**Kick-off: gantry cell that feeds and stacks wood panels**

Our customers rebuild used edge-machining lines and still load and unload them by hand. They need a gantry palletizing robot cell at the end of the line, with places for two stacks and a conveyor for the line. We build to order, 12 a year.

**Work**
- Panels up to 3,200 x 1,300 x 60 mm and 200 kg. They lie tight in the stack, so only the top face can be reached.
- Strokes between hard stops: 3,600 mm across, 1,720 mm vertical. Speeds 2 m/s and 1 m/s. Six panels a minute.
- Stacks up to 3.2 t and 1,300 mm high, on a base board at least 60 mm thick. Trucks change them from the front; the cell may stop meanwhile.
- Two shifts, in wood dust.

**Must fit**
- The existing line: rollers 1,000 mm above the floor, at least 30 m/min, long side of the panel along the feed.
- 400 V three-phase, installed rating 10.5 kW; dry air at 6 bar.
- 5.6 m clear height; 9.5 m floor width with doors open.
- No more than 5 t without the control cabinet, which our electrical department supplies.

**Safety**
- A power cut must drop neither panel nor moving axis.
- Guarding to ISO 13857 and ISO 13855.

**Cost**
- EUR 90,000 a cell, built and tested, without the cabinet.

**Shop**
We have turning, milling up to medium-sized work, sheet cutting and bending, sawing, welding, painting and assembly. Foundries, forges, gear cutters, moulders, large-part machinists, platers and automation suppliers are within reach.

# The design

**Three stations in 9.5 m**

1. *Stacks lie parallel to the line, one on each side.* The panel then never turns, so there is no wrist. Stacks turned across would add 2 x 1.9 m to a cell that is 8.5 m wide with its door open. Both stacks on one side would need the same stroke, but one trip would double. With the line in the middle and stations 1,625 apart, each trip takes 1,625/2,000 + 2/2.5 = 1.6 s at 2.5 m/s².

2. *Load cases.* I estimate the carriage at 150 kg, the ram at 130 and the gripping frame at 90. With the panel, 570 kg travel and 420 kg lift.

**Keeping the ram's weight off one side**

3. *The bridge is a closed frame of two beams, with the ram between them.* A single beam with the ram beside it puts 5.6 kN about 0.3 m off centre, or 1.7 kNm of twist. Two 200 x 350 x 6 box sections share the load evenly. Each sags 2,800 x 5,020³/(48 x 206,000 x 107 x 10⁶) = 0.3 mm over the clear span.

4. *The ram is one 180 x 180 x 5 tube on two size 25 rails.* It rises through the bridge to about 5.1 m including its hose, so the 5.6 m height needs no telescope. At its lowest, 290 kg at 2.5 m/s² pull 725 N about 2.1 m below the guide blocks. Below them the tube bends about 0.7 mm.

5. *Rail seats are cast, not milled.* Welded faces stray by up to 2 mm. A 5.7 m bridge would have to go to a large-part machinist for every cell, and the cost aim decides against that. Instead, 3 mm of steel-filled epoxy is cast under rails, blocks, brakes and rack against a master straightedge.

**Moving across and up**

6. *Travel is by toothed belt, 50 wide, AT10.* A rack along the bridge would need grease over its whole length, in dust. A 3 kW servo at 8:1 on a 32-tooth pulley gives 3,000/8 x 0.32 = 120 m/min. With the rotor's inertia, 760 kg at 2.5 m/s² need 1.9 kN; the peak is 30 x 8 x 0.94/0.051 = 4.4 kN. Each run is set to 3 kN, so at 1.9 kN the slack run keeps at least 1.2 kN, wherever the carriage stands.

7. *Lift is by rack and pinion.* A 32 mm ball screw 1.9 m long whirls near 1,200 rev/min, yet with 20 mm lead it would need 3,000. A 5 kW servo at 12:1 turns a module 3 pinion of 25 teeth, 250 mm a turn. It gives 16 x 12 x 0.92/0.0398 = 4.4 kN continuously and 11 kN at peak. The load weighs 4.1 kN. With the rotor's inertia, 1,010 kg at 2 m/s² need 6.1 kN.

8. *The gripping frame is aluminium.* Its 50 x 150 x 4 boxes weigh about 33 kg. The same sections in steel would add 63 kg, and the lift has only 28 kg of continuous force to spare.

**Nothing may fall**

9. *Two spring-applied brakes clamp the lift rails.* They hold 9.0 kN against 4.1 kN without motor, reducer or pinion. The motor has its own 48 Nm brake, where the load asks 4,120 x 0.0398/12 = 14 Nm.

10. *Shock absorbers end both axes with the drive still pushing.* Travel brings 760 x 2²/2 + 4,400 x 0.075 = 1,850 J to two absorbers rated 4,080 J together. Lift brings 1,010 x 1.04²/2 + 15,100 x 0.05 = 1,300 J to one of 1,360 J.

**Holding a panel by its top face**

11. *Sixteen 125 mm cups sit on four bars.* Edge clamps can't enter a tight stack. At 0.6 bar a cup holds 660 N. The panel asks 200 x (9.81 + 2 + 2.5/0.5) = 3.4 kN, so the factor is 3.1. Each bar has its own ejector. With an outer bar lost, the most loaded of the other three carries about 60 % of the panel, which leaves a factor of 1.3. Latching valves keep the ejectors on in a power cut, as long as there is air. Sprung stems give 25 mm for uneven stacks.

**Rolling 3.2 t and meeting the line**

12. *Each stack conveyor has twenty 89 mm rollers, chained from one gearmotor.* At 3 % rolling resistance a stack with its base board, 3.6 t at most, takes 1.06 kN x 44.5 mm = 47 Nm; the inverter allows 90. The rollers' tops are at 284.5. The motor lies in the wider gap in the middle, so nothing sticks out where trucks work.

13. *The line conveyor has 48 rollers of 76 mm in two equal modules.* At 840°/s they run 33 m/min. The rollers drop into slots, so one can be changed without spreading the frame.

**Cables and hoses**

14. *Two energy chains.* The small one between the beams feeds the lift motor, sensors and rail brakes. The large one climbs to the ram's top with one signal cable and one air hose, which run down inside the ram. Valves sit on the gripping frame, which keeps the vacuum hoses short.

**An open front that trucks can use**

15. *Mesh fence 2,440 high, with a four-beam light grid before the front.* A gate would have to be opened for every stack. With an estimated stopping time of 0.46 s, the beams need 1,600 x 0.46 + 850 = 1,586 mm. They stand 1,655 from the first stack roller. A mirror turns them round the corner, so one sender serves front and side.

    The rear fence stands 850 behind a held panel. With side panels of 1,200 instead of 1,560 it would be 490, too near for the opening that the line needs. Folded plates close the gaps beside the line, otherwise up to 890 - 700 = 190 wide, and an apron between two rollers closes the way under them. What stays open over the line is 1,100 - 985 = 115 high; at 850, up to 120 is allowed.

**Making twelve a year**
- Frames: sawn hollow sections and laser-cut plate, welded. Castings would need patterns that twelve cells don't repay.
- Holes that must line up are drilled or tapped after welding; dowel holes are reamed with both plates bolted together.
- Channels, troughs and guards: laser-cut and folded, with inner radii of one sheet thickness.
- Idler, its axle, hubs, bushes and stems: turned. Roller axles: bright bar, sawn, tapped and ground at the ends. Pinion: hobbed and case hardened, with its bore ground last.
- Bought: servos, reducers, rails, rack, belt, brakes, absorbers, cups, ejectors, sprocket heads, gearmotors, chains, mesh and safety devices.

**Assembly and service**
1. Stand up and level the supports; bolt and dowel the bridge on.
2. Cast the seats; fit the rails, blocks and absorbers.
3. Fit the travel drive, idler and belt.
4. Build ram, carriage and lift drive on the bench, set the pinion's backlash with the adjusting screw, and lower them between the beams.
5. Bolt on the gripping frame and fit the energy chains. Set the conveyors and fence, then lay the cables and hoses.
6. In service, grease the guide blocks through holes in the carriage plates. A cartridge greases the rack, and two bolts retension the belt.

**Check against the brief**
- Payload and panel size: met by calculation, cup factor 3.1; the cups span 3,035 x 965.
- Strokes: met, 3,600 and 1,720 with absorbers pushed home; 3,430 and 1,610 lie between the limit switches.
- Speeds: met, 2.0 and 1.04 m/s at rated motor speed.
- Six a minute: to be tested. I calculate about 8.4 s from the bottom of a stack, with 0.8 s assumed for gripping and releasing.
- Stacks: met. A 60 mm panel passes 220 over a 1,300 stack on a 60 mm board. The cups reach down to 315, 30 above the rollers, so the base board is essential for thin panels.
- Line: met, 1,000 high and 33 m/min.
- Installed rating: not shown yet. Motors and 24 V load make 3 + 5 + 3 x 0.75 + 0.24 = 10.49 of 10.5 kW; our electrical department has to add the cabinet's losses and cooling. Air: four ejectors take 720 Nl/min at 6 bar.
- Height and width: met, about 5.1 m and 8.5 m. The cabinet with its doors open must fit in the other 9.5 - 8.5 = 1.0 m.
- Mass: to be weighed before release. Gantry 2.3, stack conveyors 1.1, line conveyor 0.9 and fence 0.4 make an estimated 4.7 t of the 5 allowed.
- Two shifts in dust: to be tested. The guide blocks have double wipers, but the ball bearings must still be specified with seals, and the life of guides, belt and rack worked out.
- Power cut: to be tested at commissioning. The air receiver isn't in the model yet; it has to be sized for 720 Nl/min until the panel is set down.
- ISO 13855: to be tested. The stack rollers allow a stopping time of 0.50 s, little more than the estimate.
- ISO 13857: missed as supplied. Where the line passes the fence, the opening is 115 high and 850 from a held panel, which is enough. But the line's drive chains lie open toward the rollers from 2,505 - 2,020 = 485 inside that opening, where 850 is needed too. Before release they must be shut in for another 850 - 485 = 365, the motor's chains included. At the front left the stack rollers lie 2,975 - 2,302 = 673 behind mesh with 47 mm openings, which also needs 850; both panels there must get the rear fence's finer mesh. The left fence also has a gap of 2,930 - 60 = 2,870, which the cabinet must close. The cabinet's width, and what closes the rest, have to be settled with our electrical department before release; the model has neither the chains' cover nor the cabinet.
- Cost: not costed; parts and hours have to be added up against the EUR 90,000 before release.

Two thin margins stay open, as they rest on estimated masses: without a counterbalance the lift motor has 7 % continuous margin over the hanging load, and the lift absorber has 4 % energy margin. If ram and gripping frame weigh more than 220 + 28 = 248 kg, they must be lightened. If a control fault runs the carriage into its absorbers at 2 m/s, it stops at 2²/(2 x 0.075) = 27 m/s². The panel then asks 200 x (9.81 + 27/0.5) = 12.8 kN of the cups' 10.6 kN and slides, and the carriage's deck may bend. That must not happen: toward each end the drive's safely limited speed is set so that the carriage meets its absorbers at 1.4 m/s at most, which gives 1.4²/(2 x 0.075) = 13 m/s² and asks 200 x (9.81 + 13/0.5) = 7.2 kN of the cups. That speed has to be tested at commissioning, and cups and deck have to be checked against the absorbers' peak force.

design.py (build123d, millimetres) builds the pieces and their assembly, and ends with product, the parts list, where each made piece names the folder of its shop programs. Part 1 of 5:

FILE: design.py
"""Bridge panel feeder and stacker: a two-axis gantry with a suction frame, three roller conveyors and a fence.

x runs along the bridge, y along the conveyors, z up; the origin is on the floor under the middle of the bridge.
"""
import math
from collections import defaultdict, namedtuple
from functools import cache
from itertools import pairwise

from build123d import *


Section = namedtuple("Section", "w h wall")  # a hollow section; its corner radius is twice the wall
CLEAR = {3: 3.4, 5: 5.5, 6: 6.6, 8: 9, 10: 11, 12: 13.5, 16: 17.5, 20: 24}  # clearance holes
PITCH = {3: 0.5, 5: 0.8, 6: 1, 8: 1.25, 10: 1.5, 12: 1.75, 16: 2, 20: 2.5}
G14, G14_PITCH, G14_CORE = 13.157, 1.337, 11.8  # pipe thread G1/4, ISO 228
CABLE_HOLE, HOSE_HOLE, HAND_HOLE, COUNTERBORE = 50, 25, 90, 15
PLUG_BARB = 0.7
PLUG_TIGHT = 0.08  # plastic caps and bushings grip by ribs and barbs, which are drawn as a plain oversize
RivetNut = namedtuple("RivetNut", "hole length wall")
RIVET_NUTS, RIVET_NUT_FREE, RIVET_NUT_HEAD = {5: RivetNut(7, 13, 4), 6: RivetNut(9, 15, 3), 10: RivetNut(13, 21, 3)}, 6, 1.5  # blind rivet nuts, for walls too thin to tap
LOCK_WASHER_T, EARTH_LUG_T, EARTH_LUG_L, EARTH_BARREL_D = 2, 1, 18, 8
Bearing = namedtuple("Bearing", "bore d w ring")
B6205, B6204, B6002 = Bearing(25, 52, 15, 33.8), Bearing(20, 47, 14, 28.6), Bearing(15, 32, 9, 20.4)  # deep groove, DIN 625
SEAT_TIGHT = 0.02  # the outer rings turn, and sit in N7 seats; the inner rings stand, and slide onto h6

# Axes
RAM_X = 1510
TRAVEL = 3600  # with the shock absorbers pushed home; 3430 lie between the limit sensors
LIFT_DOWN, LIFT_UP = 1020, 700  # likewise; 1610 lie between the limit sensors
OVERRUN = 5  # from a lift sensor's trip to its absorber, and twice that on the travel axis
PAYLOAD_KG = 200
PAYLOAD_N = round(9.81 * PAYLOAD_KG)

# Shock absorbers, M45 x 1.5: each end stops the loaded axis from full speed, with the drive still pushing at its peak
Absorber = namedtuple("Absorber", "stroke length")
TRAVEL_ABSORBER = Absorber(75, 160)  # two an end take 4080 J; 760 kg with the rotor at 2 m/s and 4400 N over the stroke bring 1850 J
LIFT_ABSORBER = Absorber(50, 135)  # one an end takes 1360 J; 1010 kg with the rotor at 1 m/s, the weight and 11000 N over the stroke bring 1270 J
ABSORBER_D, ABSORBER_PITCH, ABSORBER_HOLE, BUTTON_D, BUTTON_L, RING_NUT_D, RING_NUT_T = 45, 1.5, 46, 35, 20, 57, 10

# The weldments are too large for the mill, so each seat of a rail, block or rack is cast on them in steel-filled epoxy, against a levelled master
# straightedge: true within 0.02, on welded faces that stray by up to 2
BED_T, BED_LIP, BED_LIP_H = 3, 5, 4

# End supports
BRIDGE_L, BRIDGE_D, BRIDGE_TOP = 5720, 1100, 2780
BEAM, COLUMN, HEAD_TIE = Section(200, 350, 6), Section(350, 250, 6), Section(100, 200, 5)
SLAB, SLAB_D, FOOT_W, HEAD_W = 20, 1140, 530, 390
BEAM_Z = BRIDGE_TOP - BEAM.h
SEAT_Z, HEAD_Z = BEAM_Z - SLAB, BEAM_Z - 2 * SLAB
COLUMN_X, COLUMN_Y = (BRIDGE_L - COLUMN.w) / 2, (BRIDGE_D - COLUMN.h) / 2
COLUMN_L, COLUMN_HOLE_Z, COLUMN_HOLES = HEAD_Z - SLAB, 70, 90
HEAD_TIE_L = BRIDGE_D - 2 * COLUMN.h
COLUMN_HAND_ZS = (300, COLUMN_L - 300)  # hand holes for the cables
ANCHORS = [(x, y) for x in (-222, 222) for y in (-500, 500)]
JACKS = [(x, 0.8 * y) for x, y in ANCHORS]  # screws that level a support before it is grouted
HEAD_BOLTS = [(x, y) for x in (-135, -45) for y in (-230, -80, 80, 230)]
HEAD_DOWELS = [(-90, -140), (-90, 140)]
FOOT_EARTH = (200, -230)
RISER, RISER_AT = (140, 80), (-95, 440)  # cable way from a column into a beam

# Bridge
BEAM_Y, END_X = (BRIDGE_D - BEAM.w) / 2, (BRIDGE_L - BEAM.w) / 2
INNER_Y, INNER_X = BEAM_Y - BEAM.w / 2, END_X - BEAM.w / 2
RISER_XS = [-COLUMN_X - RISER_AT[0] + dx for dx in (-35, 35)]
FRONT_HAND_XS, REAR_HAND_XS, HAND_Z = (-2400, -480, 2200), (-2330, -200), 2565  # hand holes at each turn of the cables
LEDGE_L, LEDGE_W, LEDGE_T, LEDGE_Z = 4600, 70, 20, 2674
Guide = namedtuple("Guide", "w h pitch screw count cbore sunk block_w block_l top grid thread")
TRAVEL_GUIDE = Guide(28, 26, 80, 8, 54, 14, 12, 60, 97, 45, 40, 10)  # profile rail size 30, ISO 12090
LIFT_GUIDE = Guide(23, 22, 60, 6, 38, 11, 9, 48, 84, 40, 35, 8)  # profile rail size 25, ISO 12090
RAIL_Y, RAIL_END, NIPPLE_OUT, GREASE_HOLE = 310, 20, 7, 20
STOP_X, STOP_T, STOP_H, ABSORBER_Y, ABSORBER_Z = 2260, 20, 100, INNER_Y - LEDGE_W / 2, 2738
SENSOR_REACH, SENSOR_HOLE_Z, SENSOR_LUG, LUG_T = 53, 2574, 40, 6

# Servos and their right-angle reducers; flanges to IEC 60072
Servo = namedtuple("Servo", "flange length pilot circle screw shaft shaft_l")
TRAVEL_SERVO = Servo(155, 390, 130, 165, 10, 32, 58)
LIFT_SERVO = Servo(190, 400, 180, 215, 12, 38, 80)
SERVO_FLANGE_T = 15
M23, M23_PITCH, M23_THREAD, MOTOR_PLUG_D, MOTOR_PLUG_L = 23, 1, 10, 28, 60  # circular connector M23 x 1
TRAVEL_RATIO, LIFT_RATIO = 8, 12
CASE_W, CASE_L, CASE_PILOT, CASE_GRID, CASE_INPUT = 140, 136, 100, 116, 200
HUB_SCREW = (CASE_INPUT - 22, 8, 25 - CASE_L / 2)  # clamps the servo's shaft in the reducer's hub
SHAFT_D, KEY_W, KEY_H, KEY_L, KEY_SUNK, KEYWAY_TO, KEYWAY_R = 32, 10, 8, 50, 5, 19.3, 0.5  # parallel key, DIN 6885
LEAD_IN = 1
MOUNT_T = 15

# Travel drive: toothed belt AT10
BELT_Y, BELT_Z, BELT_W, BELT_T, BELT_PITCH = 225, 2640, 50, 2, 10
PULLEY_X, IDLER_X = -2540, 2350
PULLEY_TEETH, PULLEY_D, PULLEY_W = 32, 100, 56
GROOVE_FLOOR, GROOVE_DEPTH, GROOVE_FLANK, GROOVE_EDGE = 5.3, 2.35, 25, 0.8  # profile AT10, ISO 17396
RIM_D, RIM_T = 116, 4
TRAVEL_FACE_Y, PULLEY_SHOULDER = 165, 28
BRACKET_OUT, BRACKET_UP = 95, 90
IDLER_W, FORK_GAP = 64, 74
IDLER_SHOULDER_D, IDLER_PLAY = 26, 0.2  # a spacer between each inner ring and the fork
SPACER_BORE, SPACER_L = 20.5, (FORK_GAP - IDLER_W) / 2 - IDLER_PLAY
FORK_T, FORK_H, FORK_L, FORK_BACK_T, TENSION_GAP, TENSION_PITCH = 10, 60, 90, 20, 60, 44
TENSION_X = IDLER_X + FORK_L + FORK_BACK_T + TENSION_GAP
CLAMP_L, CLAMP_W, CLAMP_T = 200, 90, 15
CLAMP_SCREWS = [(x, y) for x in (-70, 0, 70) for y in (-35, 35)]

# Ram
RAM = Section(180, 180, 5)
SADDLE_Z, SADDLE_T = 1590, 20
RAM_FOOT, RAM_FOOT_T = (186, 200), 20
RAM_Z, RAM_L = SADDLE_Z + SADDLE_T + RAM_FOOT_T, 2465
FOOT_BOLTS, FOOT_DOWELS = [(x, y) for x in (-55, 55) for y in (-60, 60)], [(-55, 0), (55, 0)]
RAM_OUTLET_X, RAM_OUTLET_Z = -50, 1670
STRIP_W, STRIP_T, LIFT_RAIL_Z = 40, 10, 2830
LIFT_RAIL_Y = RAM.h / 2 + STRIP_T + BED_T
ARM, ARM_Y = Section(200, 150, 3), (-110, 510)
ARM_Z = RAM_Z + RAM_L + ARM.h / 2
HOSE_HOLES_Y = (0, 300)
CATCH, CATCH_Z, CATCH_RIB, CATCH_RIB_T = (85, 160), 4010, (75, 60), 8
FLAG, FLAG_X = (30, 15, 60), 58

# Lift drive: right-hand helical rack and left-hand pinion
MODULE, PINION_TEETH, HELIX, PINION_W, BACKLASH = 3, 25, -19.528, 32, 0.2
RACK_PITCH = math.pi * MODULE / math.cos(math.radians(HELIX))
PINION_R = PINION_TEETH * RACK_PITCH / (2 * math.pi)
RACK_L, RACK_W, RACK_BACK, RACK_Z, RACK_HOLE_X, RACK_HOLE_PITCH = 2000, 29, 105, 2840, 9, 125
RACK_STRIP = (35, 15)
PINION_X, PINION_Y, PINION_Z = RACK_BACK + RACK_W - MODULE + PINION_R, 62, 2630
PINION_HUB_D, PINION_HUB_L, PINION_HUB_R = 56, 28, 2
END_WASHER_D, END_WASHER_T = 48, 6

# Carriage
DECK_L, DECK_W, DECK_T = 660, 690, 15
DECK_Z = LEDGE_Z + TRAVEL_GUIDE.top + 2 * BED_T
BLOCK_X = 250
SIDE_T, SIDE_Y = 15, LIFT_RAIL_Y + LIFT_GUIDE.top + BED_T
TOWER_BASE, TOWER_TOP, TOWER_Z, TONGUE, TONGUE_Z = 190, 150, 2940, 95, 2400
WINDOW_X = (-TONGUE, 140)
LIFT_BLOCK_ZS, LIFT_SENSOR_ZS = (2450, 2890), (2540, 2800)
BRAKE_L, BRAKE_W, BRAKE_Z, BRAKE_GRID, BRAKE_THREAD = 160, 70, 2720, (90, 44), 14  # a clamp on each lift rail
BRAKE_PORTS, BRAKE_PORT_OUT, BRAKE_PORT_HOLE = [(68, -14), (68, 14)], 30, 16
BRAKE_HOSE_D, BRAKE_PORT_DEPTH = 6, 16
COLLAR_L, COLLAR_T, ABSORBER_X = 350, 12, -135
WEB_T, CHEEK_T, CHEEK_L, GUSSET_T = 8, 5, 202.8, 10
DRIVE_PLATE = (-70, 80, 80)  # left of, right of and under the pinion
DRIVE_FOOT_X, DRIVE_FOOT_Y, DRIVE_FOOT_T, DRIVE_SLOT = (148, 296), (-80, 120), 18, 6  # slots let the pinion be set 3 each way
DRIVE_FOOT_Z, DRIVE_SCREWS = DECK_Z - DRIVE_FOOT_T, [(x, y) for x in (208, 278) for y in (-55, 95)]
ADJUSTER, ADJUSTER_Y, ADJUSTER_Z = (12, 40, 40), 70, DECK_Z - DRIVE_FOOT_T / 2
WICK_L = 32
TOW_X, TOW_T, TOW_W = -50, 10, 76
DECK_HOLE, DECK_EARTH = (-170, -226), (290, -110)
STRIKER, STRIKER_T = 60, 20
SENSOR_X = (TRAVEL + DECK_L) / 2 - TRAVEL_ABSORBER.stroke - 2 * OVERRUN

# Energy chains: one to the top of the ram, and a small one between the beams to the carriage
Chain = namedtuple("Chain", "pitch h w wall bend links y start end tail")
TROUGH_W, TROUGH_H, TROUGH_T = 170, 25, 3
TOP_TROUGH, INNER_TROUGH, INNER_TROUGH_Z = (0, 2850), (-200, 2000), 2445  # past the top trough's end the chain carries itself, as its links can't bend back
RAM_CHAIN = Chain(91, 84, 100, 12, 35, 51, BEAM_Y - 10, (120, BRIDGE_TOP + TROUGH_T + 42.5), (RAM_X + ARM.w / 2 + 56, ARM_Z), 56)
CARRIAGE_CHAIN = Chain(67, 50, 72, 8, 44, 33, -226, (0, INNER_TROUGH_Z + TROUGH_T + 25.5), (RAM_X + TOW_X + 40, 2665), 40)
EAR, EAR_T = 10, 8
CHAIN_FEED_X, CARRIAGE_FEED = -90, (-330, 2520)
MOTOR_FEED_X = -2430

# Suction frame
LADDER, LADDER_L, LADDER_W = Section(50, 150, 4), 3100, 420
LADDER_Z = SADDLE_Z - LADDER.h / 2
RUNG_YS, SADDLE_L = (-950, -155, 155, 950), 360
BAR_YS, BAR_L, BAR_W, BAR_H = (-1525, -550, 550, 1525), 1200, 40, 80
PAD_L, PAD_T, PAD_SCREW_X = 500, 8, 232
BAR_TOP = SADDLE_Z - LADDER.h - PAD_T
SLOT_W, SLOT_LIP, SLOT_ROOM, SLOT_D = 8.2, 4.5, 19, 12  # slot 8
BAR_CAP_T = 4
CUP_XS, CUP_D, CUP_H, CUP_Z, CUP_STROKE = (-420, -140, 140, 420), 125, 45, 1280, 25
HOLDER_X, HOLDER_D, HOLDER_H, HOLDER_SCREW_X, STEM_OUT, TENON_W, TENON_H = (-18, 42), 66, 40, 28, 50, 8, 2
HOLDER_SUNK, MANIFOLD_SUNK = 42, 6  # counterbores
BUSH_D, BUSH_BORE, BUSH_RIM_D, BUSH_RIM_T, PRESS = 22, 18, 26, 3, 0.06
STEM_HEAD_D, STEM_HEAD_T, STEM_PLAY, STEM_BORE, PORT_THREAD, PORT_DRILL = 26, 8, 0.09, 8, 11, 15
STEM_L = BAR_TOP + BUSH_RIM_T + STEM_HEAD_T - CUP_Z - CUP_H
SPRING_L = BAR_TOP - HOLDER_H - CUP_Z - CUP_H
BUSH_L = HOLDER_H + SPRING_L - CUP_STROKE
SPRING_D, SPRING_WIRE, SPRING_COILS, SPRING_FREE = 26, 1.8, 10, 85
MANIFOLD, MANIFOLD_PORTS, MANIFOLD_SCREW_X = (140, 30, 60), (-45, -15, 15, 45), 40
MANIFOLD_SCREW_Z, GALLERY_Y, GALLERY_Z, GALLERY_L, PORT_DEPTH = 10, 13, 42, 122, 18
EJECTOR, EJECTOR_Y, EJECTOR_SCREW_Y = (40, 120, 80), 300, 82
TRAY_L, TRAY_T, TRAY_Y = 340, 8, 780
DISTRIBUTOR_AT, DISTRIBUTOR_SCREW_Y, STACK_SENSOR_AT = (110, -90), 45, (110, 30)
CONTACT_AT = (CUP_XS[1] + STEM_HEAD_D / 2 + 3 + SENSOR_REACH, BAR_W / 2 + STEM_OUT, BUSH_RIM_T + STEM_HEAD_T / 2)  # sees a stem's head until the cup is pushed in

# Enclosures and the interface board
Case = namedtuple("Case", "l w h grid")
HEAD_BOX, TERMINAL_BOX, HEAD_BOX_X = Case(200, 300, 110, (140, 220)), Case(320, 300, 120, (220, 80)), -70
BOX_WALL, BOX_PILLAR, LID_T, BOSS_H = 3, 16, 3, 12
BOARD, BOARD_T, BOARD_HOLES = (100, 150), 1.6, [(x, y) for x in (-44, 44) for y in (-69, 69)]
GLAND_PITCH, GLAND_Z, GLAND_L, SIDE_GLAND_ZS = 32, 60, 28, (35, 85)
BASE_GLANDS, HEAD_GLANDS, LINE_GLANDS = (7, 5, 12), (5, 2, 0), (4, 0, 0)  # in the -y wall, in the +y wall, and in two rows in the +x wall
HEADERS = {"J1": (0, -56), "J2": (-38, -22), "J3": (-38, 24), "J4": (38, 24), "J5": (38, -22), "J6": (16, 62), "J7": (-16, 62)}  # plugs on the board

# Rollers
Roller = namedtuple("Roller", "d wall bearing screw span head rows teeth neck")
# Both bearings lie within 14 of the frame: under a stack of 3.6 t the axle slopes 4 minutes of arc against the tube
STACK_ROLLER = Roller(89, 3, B6205, 10, 1370, 80, (21, 43), 14, 42)
LINE_ROLLER = Roller(76, 2, B6002, 8, 1388, 66, (17, 39), 13, 38)
HUB_RIM, HUB_IN, HEAD_IN, AXLE_STEP = 2, 18, 24, 1
ROLLER_GAP, AXLE_THREAD, AXLE_DRILL, HEAD_GAP, NECK_GAP = 8, 20, 26, 6, 4
LINK, SPROCKET_T, LINK_H, LINK_W = 12.7, 7.2, 11.8, 11  # roller chain 08B-1, ISO 606, which breaks at 17.8 kN
GEARMOTOR_PILOT, GEARMOTOR_GRID, GEARMOTOR_SHAFT, GEARMOTOR_PLATE_T, GEARMOTOR_PLATE_W = 80, 72, 25, 10, 150
GEARMOTOR_EARTH = (62, 48)  # the earth screw in the plate, beside the terminal box
GEARMOTOR_SOCKETS = {"Stack": ((0, 96, -270), (0, 0, -1)), "Line": ((45, 90, -225), (1, 0, 0))}  # on the terminal box: place and way

# Stack conveyors
STACK_X, STACK_Y, STACK_W, STACK_L, STACK_TOP, STACK_AXIS = 1625, -155, 1450, 4150, 275, 240
STACK_T, STACK_FLANGE = 5, 40
SLEEPER, SLEEPER_YS = Section(80, 30, 3), (-1850, -925, 0, 925, 1850)
SLEEPER_ANCHOR_X = 520
STACK_H, STACK_HALF = STACK_TOP - SLEEPER.h, STACK_L / 2 - STACK_T
STACK_OFFSETS = [12 * LINK] + [24 * LINK + 16 * LINK * k for k in range(9)]
STACK_MOTOR_Z, STACK_MOTOR_X = STACK_AXIS - 9 * LINK, 590
GUARD_T, GUARD_W, GUARD_LEG, GUARD_SKIRT, GUARD_TOP, GUARD_TAB = 3, 76, 20, 129, 279, (40, 52)
GUARD_SCREWS, GUARD_SCREW_Z = (32 * LINK, 80 * LINK, 128 * LINK), 240
STACK_STOP = Section(60, 60, 3)  # across the rear end; the stalled drive bends it with 70 MPa
PANEL_FRONT = -1560  # where the front edge of a panel or a stack is stopped, 40 in front of the cups
STACK_EYE_YS, STACK_EYE_Z, STACK_TIE_Z = (PANEL_FRONT - 20 - STACK_Y, SENSOR_LUG / 2 - STACK_HALF), 125, 115  # one stops a stack coming in, one a stack going out

# Line conveyor: two equal modules
LINE_W, LINE_TOP, LINE_PITCH, LINE_ROLLERS, LINE_FRONT = 1400, 1000, 13.5 * LINK, 24, -2095
LINE_L, LINE_AXIS = LINE_PITCH * LINE_ROLLERS, LINE_TOP - LINE_ROLLER.d / 2
LINE_Y = LINE_FRONT + LINE_L / 2
LINE_BEAM, LINE_BEAM_Z, LINE_LEG, LINE_TIE = Section(60, 120, 3), 720, Section(60, 80, 3), Section(50, 50, 2)
COMB_T, COMB_Z, COMB_BACK, FINGER_W, FINGER_UP = 6, 740, 60, 60, 22
COMB_L = LINE_L / 2 - 2
LINE_BEAM_X = LINE_W / 2 - COMB_T - LINE_BEAM.w / 2
SOCKET_HOLE, KEY_HOLE = 32, 12  # for the socket at the modules' bolts and the key at the panels' screws
LINE_LEG_Y, LINE_RAIL_Z, LINE_TIE_Z = 1500, 470, 160
LEG_PAD, LEG_PAD_T, LEG_PAD_Z = (80, 100), 20, 40
LINE_LEG_L = LINE_BEAM_Z - LINE_BEAM.h / 2 - LEG_PAD_Z - LEG_PAD_T
LINE_MOTOR_Z = LINE_AXIS - math.sqrt((11.5 * LINK) ** 2 - (LINE_PITCH / 2) ** 2)
LINE_GUARD_T, LINE_GUARD_W, LINE_GUARD_H, LINE_GUARD_SLOT = 2, 70, 83, 15
LINE_GUARD_FINGERS, LINE_GUARD_SCREW = (1, 6, 10), (19, 935)  # beside a finger's middle, and above the floor
CHAIN_TRAY_W, CHAIN_TRAY_H, CHAIN_TRAY_Z = 62, 75, 920
APRON_ZS, APRON_LEG = (670, 985), 20
APRON_Y = -9 * LINE_PITCH - APRON_LEG / 2  # from the second module's middle: halfway between two rollers, next to the fence
SIDE_GUIDE, SIDE_GUIDE_L, SIDE_GUIDE_X, SIDE_GUIDE_Z = Section(80, 50, 3), 4000, 650, 1030
GUIDE_POST, GUIDE_POST_ZS, GUIDE_POST_YS, GUIDE_KNOB_Z, GUIDE_HOLDER_T = (40, 12), (920, 1190), (-1530, -80, 1370), 975, 20
STOP_BAR, STOP_BAR_Z, STOP_POST, STOP_POST_XS, KNOB_Z = Section(40, 50, 3), 1045, (40, 15), (-660, -480, 480, 660), 750
STOP_POST_L, STOP_SLOT = 355, (50, CLEAR[10])
STOP_PAD_L, STOP_PAD_T = 1280, 40  # takes the 32 J of a panel at full speed with 3.2 kN: 200 MPa in the posts, 3.4 kN on a knob
TERMINAL_BOX_X = -20
LINE_MOTOR_AFTER = 22  # rollers in front of the motor
LINE_EYE_YS = (PANEL_FRONT + 10, PANEL_FRONT + 10 + 3 * LINE_PITCH)  # the second slows a panel to 0.1 m/s within 300, the first stops it

# Fence
FENCE_H, FENCE_FLOOR, POST, STILE = 2440, 100, Section(60, 60, 3), Section(20, 30, 1.5)
FENCE_RAIL = Section(STILE.h, STILE.w, STILE.wall)
BASE, BASE_T, BASE_ANCHOR_Y = (70, 170), 10, 62
WIDE, DEEP, MEDIUM, NARROW, SLIM = 1730, 1560, 1200, 850, 600  # post to post; DEEP sets the rear fence 850 behind a held panel
DOOR_GAP, HINGE_D, HINGE_L, HINGE_ZS, STRIKER_L = 6, 16, 50, (500, 2050), 100
DOOR = MEDIUM - 2 * DOOR_GAP
HATCH_Z, HATCH_LAP, SILL_TOP = 1250, 160, 640  # the mesh hangs to 100 over the rollers; a low panel and the line's apron shut the way under them
FENCE_SCREW_ZS, SILL_SCREW_Z = (300, 1450, 2240), 560
GAP_ZS, GAP_SCREW_ZS, GAP_LEG, GAP_LEFT, GAP_RIGHT = (650, 990), (720, 920), 15, 178, -68  # plates from the hatch's posts to 12 beside the line
MESH, WIRE = (50, 200), 3
REAR_MESH = (22, 200)  # slots of 19 need 120 to the moving frame, and have 955; ISO 13857
Panel = namedtuple("Panel", "pitch bottom top lap mesh", defaults=(FENCE_FLOOR, FENCE_H, 0, MESH))
PANELS = {"Wide": Panel(WIDE), "Deep": Panel(DEEP), "Door": Panel(DOOR), "Narrow": Panel(NARROW), "Slim": Panel(SLIM), "Rear wide": Panel(WIDE, mesh=REAR_MESH),
          "Rear medium": Panel(MEDIUM, mesh=REAR_MESH), "Rear narrow": Panel(NARROW, mesh=REAR_MESH),
          "Hatch": Panel(WIDE, HATCH_Z, lap=HATCH_LAP, mesh=REAR_MESH), "Sill": Panel(WIDE, top=SILL_TOP, mesh=REAR_MESH)}
FENCE_RAILS = {WIDE: "Wide", DEEP: "Deep", MEDIUM: "Medium", DOOR: "Door", NARROW: "Narrow", SLIM: "Slim"}
FENCE_RIGHT, FENCE_FRONT, FENCE_LEFT = 3740, -2000, -2960
LOCK_Z, STOP_BUTTON_Z = 1150, 1300
GRID, GRID_X, GRID_BEAM_Y, GRID_BEAMS = (35, 40), 12, 25, (300, 600, 900, 1200)  # light grid; the beams' heights and their distance from the moving frame to ISO 13855
SENDER_AT = (FENCE_RIGHT + 200, FENCE_FRONT + 350)  # its post leaves no room for a body beside the fence; ISO 13857
GRID_POST_H, GRID_BASE, GRID_ANCHORS = 1500, 180, 140
MIRROR_W, MIRROR_RIM = 110, 5
DUCT_W, DUCT_H, DUCT_T, SHORT_DUCT, LONG_DUCT = 100, 25, 2, 500, 1200
DUCT_Y, DOOR_DUCT_Y, THRESHOLD_X = 20, 1040, FENCE_RIGHT - 100

X, Y, Z = Vector(1, 0, 0), Vector(0, 1, 0), Vector(0, 0, 1)
STANDING = (Align.CENTER, Align.CENTER, Align.MIN)
ALONG = {"x": Plane.YZ, "y": Plane.XZ, "z": Plane.XY}
CUT = Mode.SUBTRACT


# ---------------------------------------------------------------- Features

def tap_drill(d):
    return round(d - PITCH[d] + 0.01, 1)


def rods(points, along, d, length, mode=Mode.ADD):
    """Cylinders that start at the points and run along a direction."""
    with Locations(*[Plane(Vector(p), z_dir=along) for p in points]):
        Cylinder(d / 2, length, align=STANDING, mode=mode)


def holes(points, along, d, depth):
    rods(points, along, d, depth, CUT)


def drilled(points, along, d, depth):
    """Blind holes that end in the point of a 118 degree drill."""
    holes(points, along, d, depth)
    with Locations(*[Plane(Vector(p) + along * depth, z_dir=along) for p in points]):
        Cone(d / 2, 0, d / 2 / math.tan(math.radians(59)), align=STANDING, mode=CUT)


def nut_holes(points, along, d):
    """Countersunk holes for blind rivet nuts."""
    hole, _, wall = RIVET_NUTS[d]
    with Locations(*[Plane(Vector(p), z_dir=along) for p in points]):
        Cone(hole / 2 + RIVET_NUT_HEAD, hole / 2, RIVET_NUT_HEAD, align=STANDING, mode=CUT)
    holes(points, along, hole, wall)


def block(xs, ys, zs, mode=Mode.ADD):
    """A box between two values of each coordinate."""
    with Locations((sum(xs) / 2, sum(ys) / 2, sum(zs) / 2)):
        Box(abs(xs[1] - xs[0]), abs(ys[1] - ys[0]), abs(zs[1] - zs[0]), mode=mode)


def keyed(start, end):
    """The bore of a hub on a reducer's shaft, with a lead-in at both ends and its keyway on +x."""
    r = SHAFT_D / 2
    revolve(turned([(0, start), (r + LEAD_IN, start), (r, start + LEAD_IN), (r, end - LEAD_IN), (r + LEAD_IN, end), (0, end)]), Axis.Z, mode=CUT)
    extrude(rounded(KEYWAY_TO, KEY_W, KEYWAY_R, Plane((KEYWAY_TO / 2, 0, start))), end - start, mode=CUT)


def about(size):
    return -size / 2, size / 2


def grid(a, b=None):
    """The four corners of a hole pattern."""
    return [(x, y) for x in about(a) for y in about(b or a)]


def row(count, pitch):
    return [(k - (count - 1) / 2) * pitch for k in range(count)]


def hollow(section, axis, at=0):
    """Sketch of a hollow section across an axis; h is upright where the axis is level."""
    with BuildSketch(ALONG[axis].offset(at)) as sketch:
        RectangleRounded(section.w, section.h, 2 * section.wall)
        RectangleRounded(section.w - 2 * section.wall, section.h - 2 * section.wall, section.wall, mode=CUT)
    return sketch.sketch


def outline(points, plane=Plane.XY, radius=0):
    """Sketch of a polygon, with its corners rounded if a radius is given."""
    area = sum(a[0] * b[1] - a[1] * b[0] for a, b in pairwise([*points, points[0]]))
    with BuildSketch(plane) as sketch:
        Polygon(*(points if area > 0 else points[::-1]), align=None)
        if radius:
            fillet(sketch.vertices(), radius)
    return sketch.sketch


def rounded(w, h, radius, plane=Plane.XY):
    with BuildSketch(plane) as sketch:
        RectangleRounded(w, h, radius)
    return sketch.sketch


def hexagon(across_flats, z):
    with BuildSketch(Plane.XY.offset(z)) as sketch:
        RegularPolygon(across_flats / 2, 6, major_radius=False)
    return sketch.sketch


def turned(points):
    """Sketch of a half section (radius, z), to be revolved about z."""
    return outline(points, Plane.XZ)


def mitres(length, section, axis):
    """Plan of a frame member between two mitres: its short side faces the frame's middle, toward minus."""
    corners = [(s * (length / 2 + k * section.w / 2), k * section.w / 2) for s, k in ((-1, -1), (1, -1), (1, 1), (-1, 1))]
    return outline([c if axis == "x" else c[::-1] for c in corners])


def folded(points, t, plane):
    """Sketch of a bent sheet from the corners of its outer face, taken anticlockwise; the inner radius is one thickness."""
    corners = [Vector(p) for p in points]
    inward = [Z.cross((b - a).normalized()) * t for a, b in pairwise(corners)]
    inner = [p + shift for p, shift in zip(corners, [inward[0], *(a + b for a, b in pairwise(inward)), inward[-1]])]
    with BuildSketch(plane) as sketch:
        Polygon(*corners, *inner[::-1], align=None)
        for bends, radius in ((inner[1:-1], t), (corners[1:-1], 2 * t)):
            fillet([v for v in sketch.vertices() if any((Vector(v) - p).length < 0.01 for p in bends)], radius)
    return sketch.sketch


def involute(teeth, module, shift=0.0, helix=0.0, backlash=0.0):
    """Sketch of a hobbed wheel across its axis, with a tooth on +x."""
    slant = math.cos(math.radians(helix))
    pressure = math.atan(math.tan(math.radians(20)) / slant)
    pitch_r = teeth * module / slant / 2
    base, tip, root = pitch_r * math.cos(pressure), pitch_r + module * (1 + shift), pitch_r - module * (1.25 - shift)
    thick = module * (math.pi / 2 + 2 * shift * math.tan(math.radians(20))) / slant - backlash

    def flank(r, tooth, side, beside=0):
        roll = math.acos(min(base / r, 1))
        half = thick / (2 * pitch_r) + math.tan(pressure) - pressure - math.tan(roll) + roll
        angle = 2 * math.pi * tooth / teeth + side * (half + beside / r)
        return r * math.cos(angle), r * math.sin(angle)

    radii, foot = [base + (tip - base) * (k / 4) ** 1.5 for k in range(5)], 0.47 * module
    with BuildSketch() as sketch:
        with BuildLine():
            for k in range(teeth):
                for side in (-1, 1):
                    Spline(*[flank(r, k, side) for r in radii])
                    Bezier(flank(root, k, side, foot), flank(root, k, side), flank(base, k, side))
                RadiusArc(flank(tip, k, -1), flank(tip, k, 1), -tip)
                RadiusArc(flank(root, k, 1, foot), flank(root, k + 1, -1, foot), -root)
        make_face()
    return sketch.sketch


def band(centres, inner_r, t, plane):
    """Sketch of a closed belt or chain round two equal wheels, the first at the origin and the second along x."""
    with BuildSketch(plane) as sketch:
        with Locations((centres / 2, 0)):
            SlotCenterToCenter(centres, 2 * (inner_r + t))
            SlotCenterToCenter(centres, 2 * inner_r, mode=CUT)
    return sketch.sketch


# ---------------------------------------------------------------- Standard parts

@cache
def make_cap_screw(d, length):
    head, key = {3: (5.5, 2.5), 5: (8.5, 4), 6: (10, 5), 8: (13, 6), 10: (16, 8), 12: (18, 10), 16: (24, 14)}[d]
    with BuildPart() as screw:
        Cylinder(head / 2, d, align=STANDING)
        rods([(0, 0, 0)], -Z, d, length)
        extrude(hexagon(key, d), -0.55 * d, mode=CUT)
    return screw.part


@cache
def make_hex_bolt(d, length):
    flats, height = {10: (16, 6.4), 12: (18, 7.5), 20: (30, 12.5)}[d]
    with BuildPart() as bolt:
        extrude(hexagon(flats, 0), height)
        rods([(0, 0, 0)], -Z, d, length)
    return bolt.part


@cache
def make_nut(d):
    flats, height = {10: (16, 8.4), 12: (18, 10.8)}[d]
    with BuildPart() as nut:
        extrude(hexagon(flats, 0), height)
        Hole(d / 2)
    return nut.part


@cache
def make_rivet_nut(d):
    """As set, with its head flush in the wall at z = 0 and its bulge behind it."""
    hole, length, wall = RIVET_NUTS[d]
    r, bore = hole / 2, d / 2 + 0.4
    with BuildPart() as nut:
        revolve(turned([(bore, 0), (r + RIVET_NUT_HEAD, 0), (r, -RIVET_NUT_HEAD), (r, -wall), (r + 1.5, -wall), (r + 1.5, -wall - 1.5), (r, -wall - 1.5), (r, -length), (d / 2, -length), (d / 2, -RIVET_NUT_FREE), (bore, -RIVET_NUT_FREE)]), Axis.Z)
    return nut.part


@cache
def make_lock_washer(d):
    """A glued pair of wedge-locking washers; the wedges are not drawn"""
    bore, outside = {10: (10.7, 16.6), 12: (13, 19.5)}[d]
    with BuildPart() as washer:
        Cylinder(outside / 2, LOCK_WASHER_T, align=STANDING)
        Hole(bore / 2)
    return washer.part


@cache
def make_earth_lug():
    """Ring lug for M6; its conductor leaves along +x."""
    with BuildPart() as lug:
        Cylinder(6, EARTH_LUG_T, align=STANDING)
        block((0, 10), about(5), (0, EARTH_LUG_T))
        rods([(EARTH_LUG_L, 0, EARTH_BARREL_D / 2 + 0.2)], -X, EARTH_BARREL_D, 10)
        Hole(3.2)
    return lug.part


@cache
def make_dowel():
    with BuildPart() as dowel:
        Cylinder(6, 2 * SLAB, align=STANDING)
        chamfer(dowel.edges().filter_by(GeomType.CIRCLE), 1.2)
    return dowel.part


@cache
def make_bearing_ring(bearing, outer):
    bore, d = (bearing.ring + 0.2, bearing.d) if outer else (bearing.bore, bearing.ring)
    with BuildPart() as ring:
        Cylinder(d / 2, bearing.w, align=STANDING)
        Hole(bore / 2)
    return ring.part


@cache
def make_bushing(hole):
    """Push-in bushing that keeps cables off a hole's edge; the origin is under its rim."""
    r = (hole + PLUG_TIGHT) / 2
    with BuildPart() as bushing:
        revolve(turned([(r - 2, 2), (r + 3, 2), (r + 3, 0), (r, 0), (r, -7), (r - 1, -9), (r - 2, -9)]), Axis.Z)
    return bushing.part


@cache
def make_blanking_plug():
    """Shuts a hand hole, and snaps behind the wall; the origin is under its rim."""
    r, behind = HAND_HOLE / 2 - 0.1, -BEAM.wall - 0.2
    with BuildPart() as plug:
        revolve(turned([(0, 2), (r + 3, 2), (r + 3, 0), (r, 0), (r, behind), (r + PLUG_BARB, behind), (r - 0.5, behind - 4), (r - 1.5, behind - 4), (r - 1.5, 0), (0, 0)]), Axis.Z)
    return plug.part


@cache
def make_absorber(absorber):
    """Threaded from end to end; the rod leaves along +z from the face at z = 0, which is its positive stop."""
    with BuildPart() as case:
        rods([(0, 0, 0)], -Z, ABSORBER_D, absorber.length)
        holes([(0, 0, 0)], -Z, 14.1, 30)
        holes([(0, 0, -30)], -Z, 24.1, absorber.stroke + 21)
    return case.part


@cache
def make_absorber_rod(absorber):
    """Button, rod and piston, as the return spring holds them out."""
    with BuildPart() as rod:
        rods([(0, 0, absorber.stroke)], Z, BUTTON_D, BUTTON_L)
        rods([(0, 0, -30)], Z, 14, absorber.stroke + 30)
        rods([(0, 0, -30)], -Z, 24, 20)
    return rod.part


@cache
def make_ring_nut():
    with BuildPart() as nut:
        Cylinder(RING_NUT_D / 2, RING_NUT_T, align=STANDING)
        Hole(ABSORBER_D / 2)
        with PolarLocations(RING_NUT_D / 2, 4):
            Box(5, 7, RING_NUT_T, align=STANDING, mode=CUT)
    return nut.part


@cache
def make_sensor():
    """M12 x 1 barrel with its lock nut and plug; the origin is under the nut."""
    with BuildPart() as sensor:
        rods([(0, 0, 0)], -Z, 12, SENSOR_REACH)
        extrude(hexagon(17, 0), 4)
        rods([(0, 0, 4)], Z, 14, 24)
    return sensor.part


@cache
def make_gland():
    with BuildPart() as gland:
        extrude(hexagon(24, 0), 5)
        revolve(turned([(0, -8), (10, -8), (10, 8), (12, 8), (12, 22), (9, GLAND_L), (0, GLAND_L)]), Axis.Z)
        Hole(6.7)
    return gland.part


def rail_section(guide, play, plane):
    """Sketch of a profile rail, with the two grooves in which the balls run."""
    half = [(guide.w / 2, 0), (guide.w / 2, 0.3 * guide.h), (guide.w / 2 - 4, 0.3 * guide.h + 3), (guide.w / 2 - 4, 0.7 * guide.h - 3), (guide.w / 2, 0.7 * guide.h), (guide.w / 2, guide.h + play)]
    return outline([(x + play, z) for x, z in half] + [(-x - play, z) for x, z in half[::-1]], plane)


def rail_length(guide):
    return (guide.count - 1) * guide.pitch + 2 * RAIL_END


def rail_screws(guide, z=0):
    return [(x, 0, z) for x in row(guide.count, guide.pitch)]


def nipple_x(guide):
    return guide.block_l / 2 + NIPPLE_OUT


@cache
def make_rail(guide):
    with BuildPart() as rail:
        extrude(rail_section(guide, 0, Plane.YZ), rail_length(guide) / 2, both=True)
        seats = rail_screws(guide, guide.h)
        holes(seats, -Z, CLEAR[guide.screw], guide.h)
        holes(seats, -Z, guide.cbore, guide.sunk)
    return rail.part


@cache
def make_guide_block(guide):
    """Ball block with a wiper cap at each end and an angled grease nipple at +x; the origin is on the rail's seat."""
    with BuildPart() as runner:
        block(about(guide.block_l - 30), about(guide.block_w), (6, guide.top))
        block(about(guide.block_l), about(guide.block_w - 2), (6, guide.top - 1))
        extrude(rail_section(guide, 0.04, Plane.YZ), guide.block_l, both=True, mode=CUT)
        holes([(x, y, guide.top) for x, y in grid(guide.grid)], -Z, guide.screw, guide.thread)
        block((guide.block_l / 2, nipple_x(guide) + 4), about(8), (guide.top - 14, guide.top - 7))
        rods([(nipple_x(guide), 0, guide.top - 7)], Z, 6.5, 6)
    return runner.part


@cache
def make_rail_brake():
    """Springs shut it on a lift rail, and air opens it, as drawn; its two push-in ports are joined inside, and point to +z."""
    top = LIFT_GUIDE.top
    with BuildPart() as brake:
        block(about(BRAKE_L), about(BRAKE_W), (6, top))
        extrude(rail_section(LIFT_GUIDE, 0.2, Plane.YZ), BRAKE_L, both=True, mode=CUT)
        holes([(x, y, top) for x, y in grid(*BRAKE_GRID)], -Z, 8, BRAKE_THREAD)
        rods([(x, y, top) for x, y in BRAKE_PORTS], Z, 12, BRAKE_PORT_OUT)
        holes([(x, y, top + BRAKE_PORT_OUT) for x, y in BRAKE_PORTS], -Z, BRAKE_HOSE_D, BRAKE_PORT_DEPTH)
    return brake.part


@cache
def make_port_plug():
    """Shuts the last brake's spare port"""
    r = (BRAKE_HOSE_D + PLUG_TIGHT) / 2  # the grip of the port's collet and seal is drawn as a plain oversize
    with BuildPart() as plug:
        revolve(turned([(0, 12), (4, 12), (4, 4), (r, 4), (r, 1 - BRAKE_PORT_DEPTH), (r - 1, -BRAKE_PORT_DEPTH), (0, -BRAKE_PORT_DEPTH)]), Axis.Z)
    return plug.part


@cache
def make_rail_bed(guide):
    """A rail's seat at z = 0, with the shoulder that the rail is pushed against."""
    w = guide.w / 2
    with BuildPart() as bed:
        block(about(rail_length(guide)), about(guide.w + 2 * BED_LIP), (-BED_T, 0))
        block(about(rail_length(guide)), (w, w + BED_LIP), (0, BED_LIP_H))
        holes(rail_screws(guide), -Z, CLEAR[guide.screw], BED_T)
    return bed.part


def pad_bed(length, width, pattern, screw):
    with BuildPart() as bed:
        block(about(length), about(width), (0, BED_T))
        holes(pattern, Z, CLEAR[screw], BED_T)
    return bed.part


@cache
def make_block_bed(guide):
    return pad_bed(guide.block_l - 30, guide.block_w, grid(guide.grid), guide.screw)


@cache
def make_brake_bed():
    return pad_bed(BRAKE_GRID[0] + 24, BRAKE_W, grid(*BRAKE_GRID), 8)


def servo_screws(servo):
    return grid(servo.circle / math.sqrt(2))


def servo_sockets(servo):
    """The faces of the encoder and the power socket; both point to the servo's rear."""
    return [(servo.flange / 2 + 22, y, 50 + MOTOR_PLUG_L - servo.length) for y in (-25, 25)]


@cache
def make_motor_plug():
    """Cable plug whose coupling nut is screwed onto a socket at z = 0; the cable leaves along +z."""
    r, end = MOTOR_PLUG_D / 2, MOTOR_PLUG_L
    with BuildPart() as plug:
        revolve(turned([(M23 / 2, 0), (r, 0), (r, 20), (r - 1.5, 22), (r - 1.5, end - 14), (r - 4, end), (0, end), (0, M23_THREAD), (M23 / 2, M23_THREAD)]), Axis.Z)
    return plug.part


@cache
def make_servo(servo):
    """Housing with brake and encoder cap; the shaft leaves along +z from the flange at z = 0."""
    with BuildPart() as motor:
        extrude(rounded(servo.flange, servo.flange, 10), -SERVO_FLANGE_T)
        with BuildSketch() as stator:
            Rectangle(servo.flange, servo.flange)
            chamfer(stator.vertices(), 0.45 * servo.flange - 0.1 * servo.circle)
        extrude(amount=45 - servo.length)
        rods([(0, 0, -servo.length)], Z, 0.75 * servo.flange, 45)
        rods([(0, 0, 0)], Z, servo.pilot - 0.04, 4)
        for x, y, z in servo_sockets(servo):
            rods([(x, y, z)], Z, MOTOR_PLUG_D, 35)
            rods([(x, y, z)], -Z, M23, M23_THREAD)
            rods([(servo.flange / 2 - 2, y, z + 18)], X, 24, 24)
        holes([(x, y, 0) for x, y in servo_screws(servo)], -Z, CLEAR[servo.screw], SERVO_FLANGE_T)
        holes([(0, 0, 4)], -Z, servo.shaft + 0.1, servo.length - 50)
        holes([(0, 0, -40)], -Z, 0.5 * servo.flange + 1, servo.length - 170)
    return motor.part


@cache
def make_rotor(servo):
    with BuildPart() as rotor:
        rods([(0, 0, servo.shaft_l)], -Z, servo.shaft, servo.shaft_l + servo.length - 55)
        rods([(0, 0, -40.5)], -Z, 0.5 * servo.flange, servo.length - 171)
    return rotor.part


@cache
def make_reducer(servo):
    """Right-angle reducer: the output leaves along +z from the face at z = 0, the servo lies along +x."""
    entry = (CASE_INPUT, 0, -CASE_L / 2)
    with BuildPart() as case:
        extrude(rounded(CASE_W, CASE_W, 10), -MOUNT_T)
        rods([(0, 0, 0)], -Z, CASE_W - 8, CASE_L)
        rods([(0, 0, 0)], Z, CASE_PILOT - 0.04, 10)
        rods([entry], -X, 96, CASE_INPUT)
        extrude(rounded(servo.flange, servo.flange, 10, Plane(entry, x_dir=Y, z_dir=X)), -28)
        holes(grid(CASE_GRID), -Z, CLEAR[10], MOUNT_T)
        holes([(CASE_INPUT, y, z - CASE_L / 2) for y, z in servo_screws(servo)], -X, servo.screw, 28)
        holes([entry], -X, servo.pilot, 5)
        holes([entry], -X, 74, 100)
        holes([HUB_SCREW], Y, 12, servo.flange / 2)
        holes([entry], -X, 30.1, CASE_INPUT)
        holes([(0, 0, 10)], -Z, 45.1, CASE_L - 10)
    return case.part


@cache
def make_reducer_input(servo):
    """Input shaft with the slit hub that clamps the servo's shaft."""
    with BuildPart() as shaft:
        rods([(CASE_INPUT - 8, 0, -CASE_L / 2)], -X, 68, 90)
        rods([(28, 0, -CASE_L / 2)], X, 30, 80)
        with Locations(Plane((28, 0, -CASE_L / 2), z_dir=-X)):
            Cone(15, 2, 5.2, align=STANDING)
        holes([(CASE_INPUT, 0, -CASE_L / 2)], -X, servo.shaft, servo.shaft_l + 2)
        block((CASE_INPUT - 45, CASE_INPUT), about(2), (-CASE_L / 2, 0), CUT)
        holes([HUB_SCREW], Y, 11, 30)
        holes([HUB_SCREW], -Y, CLEAR[6], HUB_SCREW[1])
        holes([HUB_SCREW], -Y, 6, 40)
    return shaft.part


def key_slot(plane):
    with BuildSketch(plane) as sketch:
        SlotOverall(KEY_L, KEY_W - 0.04, rotation=90)
    return sketch.sketch


@cache
def make_reducer_output(shoulder, seat):
    """Output shaft with its keyway on +x and a tapped end, which stops 1 short of the hub's face."""
    with BuildPart() as shaft:
        rods([(0, 0, shoulder)], -Z, 45, shoulder + CASE_L - 22)
        rods([(0, 0, shoulder)], Z, SHAFT_D - 0.02, seat - 1)
        extrude(key_slot(Plane((SHAFT_D / 2 - KEY_SUNK, 0, shoulder + seat / 2), x_dir=Y, z_dir=X)), KEY_H, mode=CUT)
        holes([(0, 0, shoulder + seat - 1)], -Z, 12, 28)
    return shaft.part


@cache
def make_key():
    with BuildPart() as key:
        extrude(key_slot(Plane.YZ), KEY_H)
        chamfer(key.faces().sort_by(Axis.X)[-1].edges(), KEYWAY_R)
    return key.part


# ---------------------------------------------------------------- End supports

@cache
def make_foot_plate():
    with BuildPart() as plate:
        extrude(rounded(FOOT_W, SLAB_D, 20), SLAB)
        holes(ANCHORS, Z, CLEAR[20], SLAB)
        holes(JACKS, Z, 20, SLAB)
        holes([*grid(*TERMINAL_BOX.grid), FOOT_EARTH], Z, 6, SLAB)
    return plate.part


@cache
def make_column():
    with BuildPart() as column:
        extrude(hollow(COLUMN, "z"), COLUMN_L)
        holes([(x, -COLUMN.h / 2, COLUMN_HOLE_Z) for x in about(COLUMN_HOLES)], Y, CABLE_HOLE, COLUMN.wall)
        holes([(0, -COLUMN.h / 2, z) for z in COLUMN_HAND_ZS], Y, HAND_HOLE, COLUMN.wall)
    return column.part


@cache
def make_head_tie():
    with BuildPart() as tie:
        extrude(hollow(HEAD_TIE, "y"), HEAD_TIE_L / 2, both=True)
        holes([(0, 0, -HEAD_TIE.h / 2)], Z, 8, HEAD_TIE.wall)  # vent for welding
    return tie.part


def joint_plate(bolt_hole):
    """The two plates of the joint between a support and the bridge."""
    with BuildPart() as plate:
        with BuildSketch():
            RectangleRounded(HEAD_W, SLAB_D, 10)
            with Locations(*[(RISER_AT[0], side * RISER_AT[1]) for side in (-1, 1)]):
                RectangleRounded(*RISER, 20, mode=CUT)
        extrude(amount=SLAB)
        holes(HEAD_BOLTS, Z, bolt_hole, SLAB)
        holes(HEAD_DOWELS, Z, 12, SLAB)
    return plate.part


@cache
def make_head_plate():
    return joint_plate(CLEAR[16])


@cache
def make_seat_plate():
    return joint_plate(16)


# ---------------------------------------------------------------- Bridge

@cache
def make_rear_beam():
    with BuildPart() as beam:
        extrude(hollow(BEAM, "x"), BRIDGE_L / 2, both=True)
        extrude(mitres(2 * END_X, BEAM, "x"), BEAM.h, both=True, mode=Mode.INTERSECT)
        holes([(x, RISER_AT[1] - BEAM_Y, -BEAM.h / 2) for x in RISER_XS], Z, CABLE_HOLE, BEAM.wall)
        holes([(x, RAM_CHAIN.y - BEAM_Y, BEAM.h / 2) for x in (MOTOR_FEED_X, CHAIN_FEED_X)], -Z, CABLE_HOLE, BEAM.wall)
        holes([(RAM_CHAIN.start[0] + x, RAM_CHAIN.y - BEAM_Y + y, BEAM.h / 2) for x, y in chain_foot_screws(RAM_CHAIN)], -Z, 6, BEAM.wall)
        holes([(x, -BEAM.w / 2, HAND_Z - BEAM_Z - BEAM.h / 2) for x in REAR_HAND_XS], Y, HAND_HOLE, BEAM.wall)
    return beam.part

@cache
def make_front_beam():
    """Drawn as the rear beam is, and turned half round in the bridge."""
    level = CARRIAGE_FEED[1] - BEAM_Z - BEAM.h / 2
    with BuildPart() as beam:
        extrude(hollow(BEAM, "x"), BRIDGE_L / 2, both=True)
        extrude(mitres(2 * END_X, BEAM, "x"), BEAM.h, both=True, mode=Mode.INTERSECT)
        holes([(-x, RISER_AT[1] - BEAM_Y, -BEAM.h / 2) for x in RISER_XS], Z, CABLE_HOLE, BEAM.wall)
        holes([(-CARRIAGE_FEED[0], -BEAM.w / 2, level)], Y, CABLE_HOLE, BEAM.wall)
        holes([(x, -BEAM.w / 2, SENSOR_HOLE_Z - BEAM_Z - BEAM.h / 2) for x in (-SENSOR_X, SENSOR_X)], Y, HOSE_HOLE, BEAM.wall)
        holes([(-x, -BEAM.w / 2, HAND_Z - BEAM_Z - BEAM.h / 2) for x in FRONT_HAND_XS], Y, HAND_HOLE, BEAM.wall)
    return beam.part


@cache
def make_end_beam():
    with BuildPart() as beam:
        extrude(hollow(BEAM, "y"), BRIDGE_D / 2, both=True)
        extrude(mitres(2 * BEAM_Y, BEAM, "y"), BEAM.h, both=True, mode=Mode.INTERSECT)
    return beam.part


@cache
def make_ledge():
    """Bright flat bar, which carries the cast seat of a travel rail."""
    with BuildPart() as ledge:
        block(about(LEDGE_L), about(LEDGE_W), (-LEDGE_T, 0))
        holes([(x, RAIL_Y - INNER_Y + LEDGE_W / 2, 0) for x in row(TRAVEL_GUIDE.count, TRAVEL_GUIDE.pitch)], -Z, 8, LEDGE_T)
    return ledge.part


@cache
def make_stop_block():
    """Carries a shock absorber; it is welded to the ledge and to the beam's wall."""
    with BuildPart() as stop:
        block((0, STOP_T), about(LEDGE_W), (0, STOP_H))
        holes([(0, 0, ABSORBER_Z - LEDGE_Z)], X, ABSORBER_HOLE, STOP_T)
    return stop.part


@cache
def make_sensor_lug():
    with BuildPart() as lug:
        extrude(rounded(SENSOR_LUG, SENSOR_LUG, 3), LUG_T)
        Hole(6)
    return lug.part


def trough_corners():
    return [(-TROUGH_W / 2, TROUGH_H), (-TROUGH_W / 2, 0), (TROUGH_W / 2, 0), (TROUGH_W / 2, TROUGH_H)]


def trough_screws(chain, middle):
    return [(chain.start[0] + x, chain.y - middle + y) for x, y in chain_foot_screws(chain)]


@cache
def make_top_trough():
    with BuildPart() as trough:
        extrude(folded(trough_corners(), TROUGH_T, Plane.YZ.offset(TOP_TROUGH[0])), TOP_TROUGH[1] - TOP_TROUGH[0], dir=X)
        holes(trough_screws(RAM_CHAIN, BEAM_Y), Z, CLEAR[6], TROUGH_T)
    return trough.part


@cache
def make_inner_trough():
    with BuildPart() as trough:
        extrude(folded(trough_corners(), TROUGH_T, Plane.YZ.offset(INNER_TROUGH[0])), INNER_TROUGH[1] - INNER_TROUGH[0], dir=X)
        nut_holes([(x, y, TROUGH_T) for x, y in trough_screws(CARRIAGE_CHAIN, TROUGH_W / 2 - INNER_Y)], -Z, 6)
    return trough.part


# ---------------------------------------------------------------- Travel drive

def reducer_mount(left, right, under, over):
    """A plate that centres a reducer by its pilot; the origin is on the reducer's axis."""
    with BuildPart() as plate:
        extrude(outline([(left, -under), (right, -under), (right, over), (left, over)], Plane.XZ, 3), -MOUNT_T)
        holes([(0, 0, 0)], Y, CASE_PILOT, MOUNT_T)
        holes([(x, 0, z) for x, z in grid(CASE_GRID)], Y, 10, MOUNT_T)
    return plate.part


@cache
def make_drive_bracket():
    return reducer_mount(-INNER_X - PULLEY_X, BRACKET_OUT, BELT_Z - BEAM_Z, BRACKET_UP)


def belt_groove():
    """One groove for the belt's teeth as (along the belt, under the tips), from one broken edge to the other."""
    spread = lambda depth: GROOVE_FLOOR / 2 + (GROOVE_DEPTH - depth) * math.tan(math.radians(GROOVE_FLANK))
    half = [(spread(0) + GROOVE_EDGE / 2, 0), (spread(GROOVE_EDGE / 2), GROOVE_EDGE / 2), (spread(GROOVE_DEPTH), GROOVE_DEPTH)]
    return [(-u, depth) for u, depth in half] + half[::-1]


@cache
def make_pulley():
    """Flanged pulley: the belt's teeth seat on the floors of its grooves. The radius of the tips is drawn as a bevel"""
    r = PULLEY_D / 2
    corners = [Vector(math.sqrt((r - depth) ** 2 - u ** 2), u).rotate(Axis.Z, 360 * k / PULLEY_TEETH) for k in range(PULLEY_TEETH) for u, depth in belt_groove()]
    with BuildPart() as pulley:
        extrude(outline([(p.X, p.Y) for p in corners], Plane.XY.offset(RIM_T)), PULLEY_W)
        rods([(0, 0, 0), (0, 0, RIM_T + PULLEY_W)], Z, RIM_D, RIM_T)
        keyed(0, PULLEY_W + 2 * RIM_T)
    return pulley.part


@cache
def make_end_washer():
    with BuildPart() as washer:
        Cylinder(END_WASHER_D / 2, END_WASHER_T, align=STANDING)
        chamfer(washer.edges().sort_by(Axis.Z)[-1], 1)
        Hole(CLEAR[12] / 2)
    return washer.part


def idler_profile():
    """Half of the flanged idler, from its middle to one end: outside, then inside."""
    end = IDLER_W / 2
    return [(PULLEY_D / 2, PULLEY_W / 2), (RIM_D / 2, PULLEY_W / 2), (RIM_D / 2, end)], [(r, z + end) for r, z in bearing_seat(B6204)]


@cache
def make_idler():
    outside, inside = idler_profile()
    half = outside + inside
    with BuildPart() as idler:
        revolve(turned(half + [(r, -z) for r, z in half[::-1]]), Axis.Z)
    return idler.part


def idler_axle_profile():
    end, seat = FORK_GAP / 2, IDLER_W / 2 - B6204.w
    return [(B6204.bore / 2 - 0.5, end), (B6204.bore / 2, end - 0.5), (B6204.bore / 2, seat), (IDLER_SHOULDER_D / 2, seat)]


@cache
def make_idler_axle():
    half = [(0, FORK_GAP / 2), *idler_axle_profile()]
    with BuildPart() as axle:
        revolve(turned(half + [(r, -z) for r, z in half[::-1]]), Axis.Z)
        for side in (-1, 1):
            drilled([Z * side * FORK_GAP / 2], -Z * side, tap_drill(10), AXLE_DRILL)
            holes([Z * side * FORK_GAP / 2], -Z * side, 10, AXLE_THREAD)
    return axle.part


@cache
def make_idler_spacer():
    """Keeps the idler in the middle of its fork; it bears on the inner ring only."""
    with BuildPart() as spacer:
        Cylinder(IDLER_SHOULDER_D / 2, SPACER_L, align=STANDING)
        Hole(SPACER_BORE / 2)
    return spacer.part


@cache
def make_fork_cheek():
    with BuildPart() as cheek:
        with BuildSketch(Plane.XZ):
            Circle(FORK_H / 2)
            Rectangle(FORK_L, FORK_H, align=(Align.MIN, Align.CENTER))
            Circle(CLEAR[10] / 2, mode=CUT)
        extrude(amount=FORK_T / 2, both=True)
    return cheek.part


@cache
def make_fork_back():
    with BuildPart() as back:
        extrude(rounded(FORK_GAP + 2 * FORK_T + 16, FORK_H + 16, 5, Plane.YZ), FORK_BACK_T)
        holes([(0, y, 0) for y in about(TENSION_PITCH)], X, 12, FORK_BACK_T)
    return back.part


@cache
def make_tension_plate():
    with BuildPart() as plate:
        extrude(outline([(-55, BEAM_Z - BELT_Z), (INNER_Y - BELT_Y, BEAM_Z - BELT_Z), (INNER_Y - BELT_Y, 45), (-55, 45)], Plane.YZ, 3), MOUNT_T)
        holes([(0, y, 0) for y in about(TENSION_PITCH)], X, CLEAR[12], MOUNT_T)
    return plate.part


@cache
def make_belt():
    """An open length whose ends meet in the clamp; it is drawn endless, and as its back without the teeth"""
    with BuildPart() as belt:
        extrude(band(IDLER_X - PULLEY_X, PULLEY_D / 2, BELT_T, Plane.XZ), BELT_W / 2, both=True)
    return belt.part


@cache
def make_belt_anchor():
    with BuildPart() as anchor:
        Box(CLAMP_L, CLAMP_W, DECK_Z - BELT_Z - PULLEY_D / 2, align=STANDING)
        block(about(CLAMP_L), about(BELT_W + 1), (0, BELT_T), CUT)
        holes(CLAMP_SCREWS, Z, CLEAR[8], DECK_Z - BELT_Z)
    return anchor.part


@cache
def make_belt_clamp():
    """Its grooves take the teeth of both ends of the belt."""
    teeth = [(x + u, -depth) for x in row(CLAMP_L // BELT_PITCH - 1, BELT_PITCH) for u, depth in belt_groove()]
    with BuildPart() as clamp:
        block(about(CLAMP_L), about(CLAMP_W), (-CLAMP_T, 0))
        extrude(outline([(teeth[0][0], 1), *teeth, (teeth[-1][0], 1)], Plane.XZ), BELT_W / 2 + 1, both=True, mode=CUT)
        holes(CLAMP_SCREWS, -Z, 8, CLAMP_T)
    return clamp.part


# ---------------------------------------------------------------- Carriage

def deck_screws():
    return [(bx + x, by + y) for bx, by in grid(2 * BLOCK_X, 2 * RAIL_Y) for x, y in grid(TRAVEL_GUIDE.grid)]


@cache
def make_deck():
    with BuildPart() as deck:
        with BuildSketch():
            RectangleRounded(DECK_L, DECK_W, 5)
            with Locations((sum(WINDOW_X) / 2, 0)):
                Rectangle(WINDOW_X[1] - WINDOW_X[0], 2 * (SIDE_Y + SIDE_T) + 0.4, mode=CUT)
            with Locations((-255, 0)):
                RectangleRounded(80, 380, 30, mode=CUT)
            with Locations((55, -255)):
                RectangleRounded(170, 100, 30, mode=CUT)
            with Locations(*DRIVE_SCREWS):
                SlotCenterToCenter(DRIVE_SLOT, CLEAR[12], mode=CUT)
        extrude(amount=DECK_T)
        holes(deck_screws() + [(x, BELT_Y + y) for x, y in CLAMP_SCREWS], Z, CLEAR[8], DECK_T)
        holes(grid(2 * (BLOCK_X - nipple_x(TRAVEL_GUIDE)), 2 * RAIL_Y), Z, GREASE_HOLE, DECK_T)
        holes([DECK_HOLE], Z, CABLE_HOLE, DECK_T)
        holes([DECK_EARTH], Z, 6, DECK_T)
    return deck.part


@cache
def make_striker():
    """Meets a shock absorber's whole button."""
    with BuildPart() as striker:
        block((0, STRIKER_T), about(STRIKER), about(STRIKER))
    return striker.part


def side_screws():
    return [(x, level + z) for level in LIFT_BLOCK_ZS for x, z in grid(LIFT_GUIDE.grid)]


def on_brake(points):
    """Points of a rail brake, as (x, z) on the side plate."""
    return [(across, BRAKE_Z + along) for along, across in points]
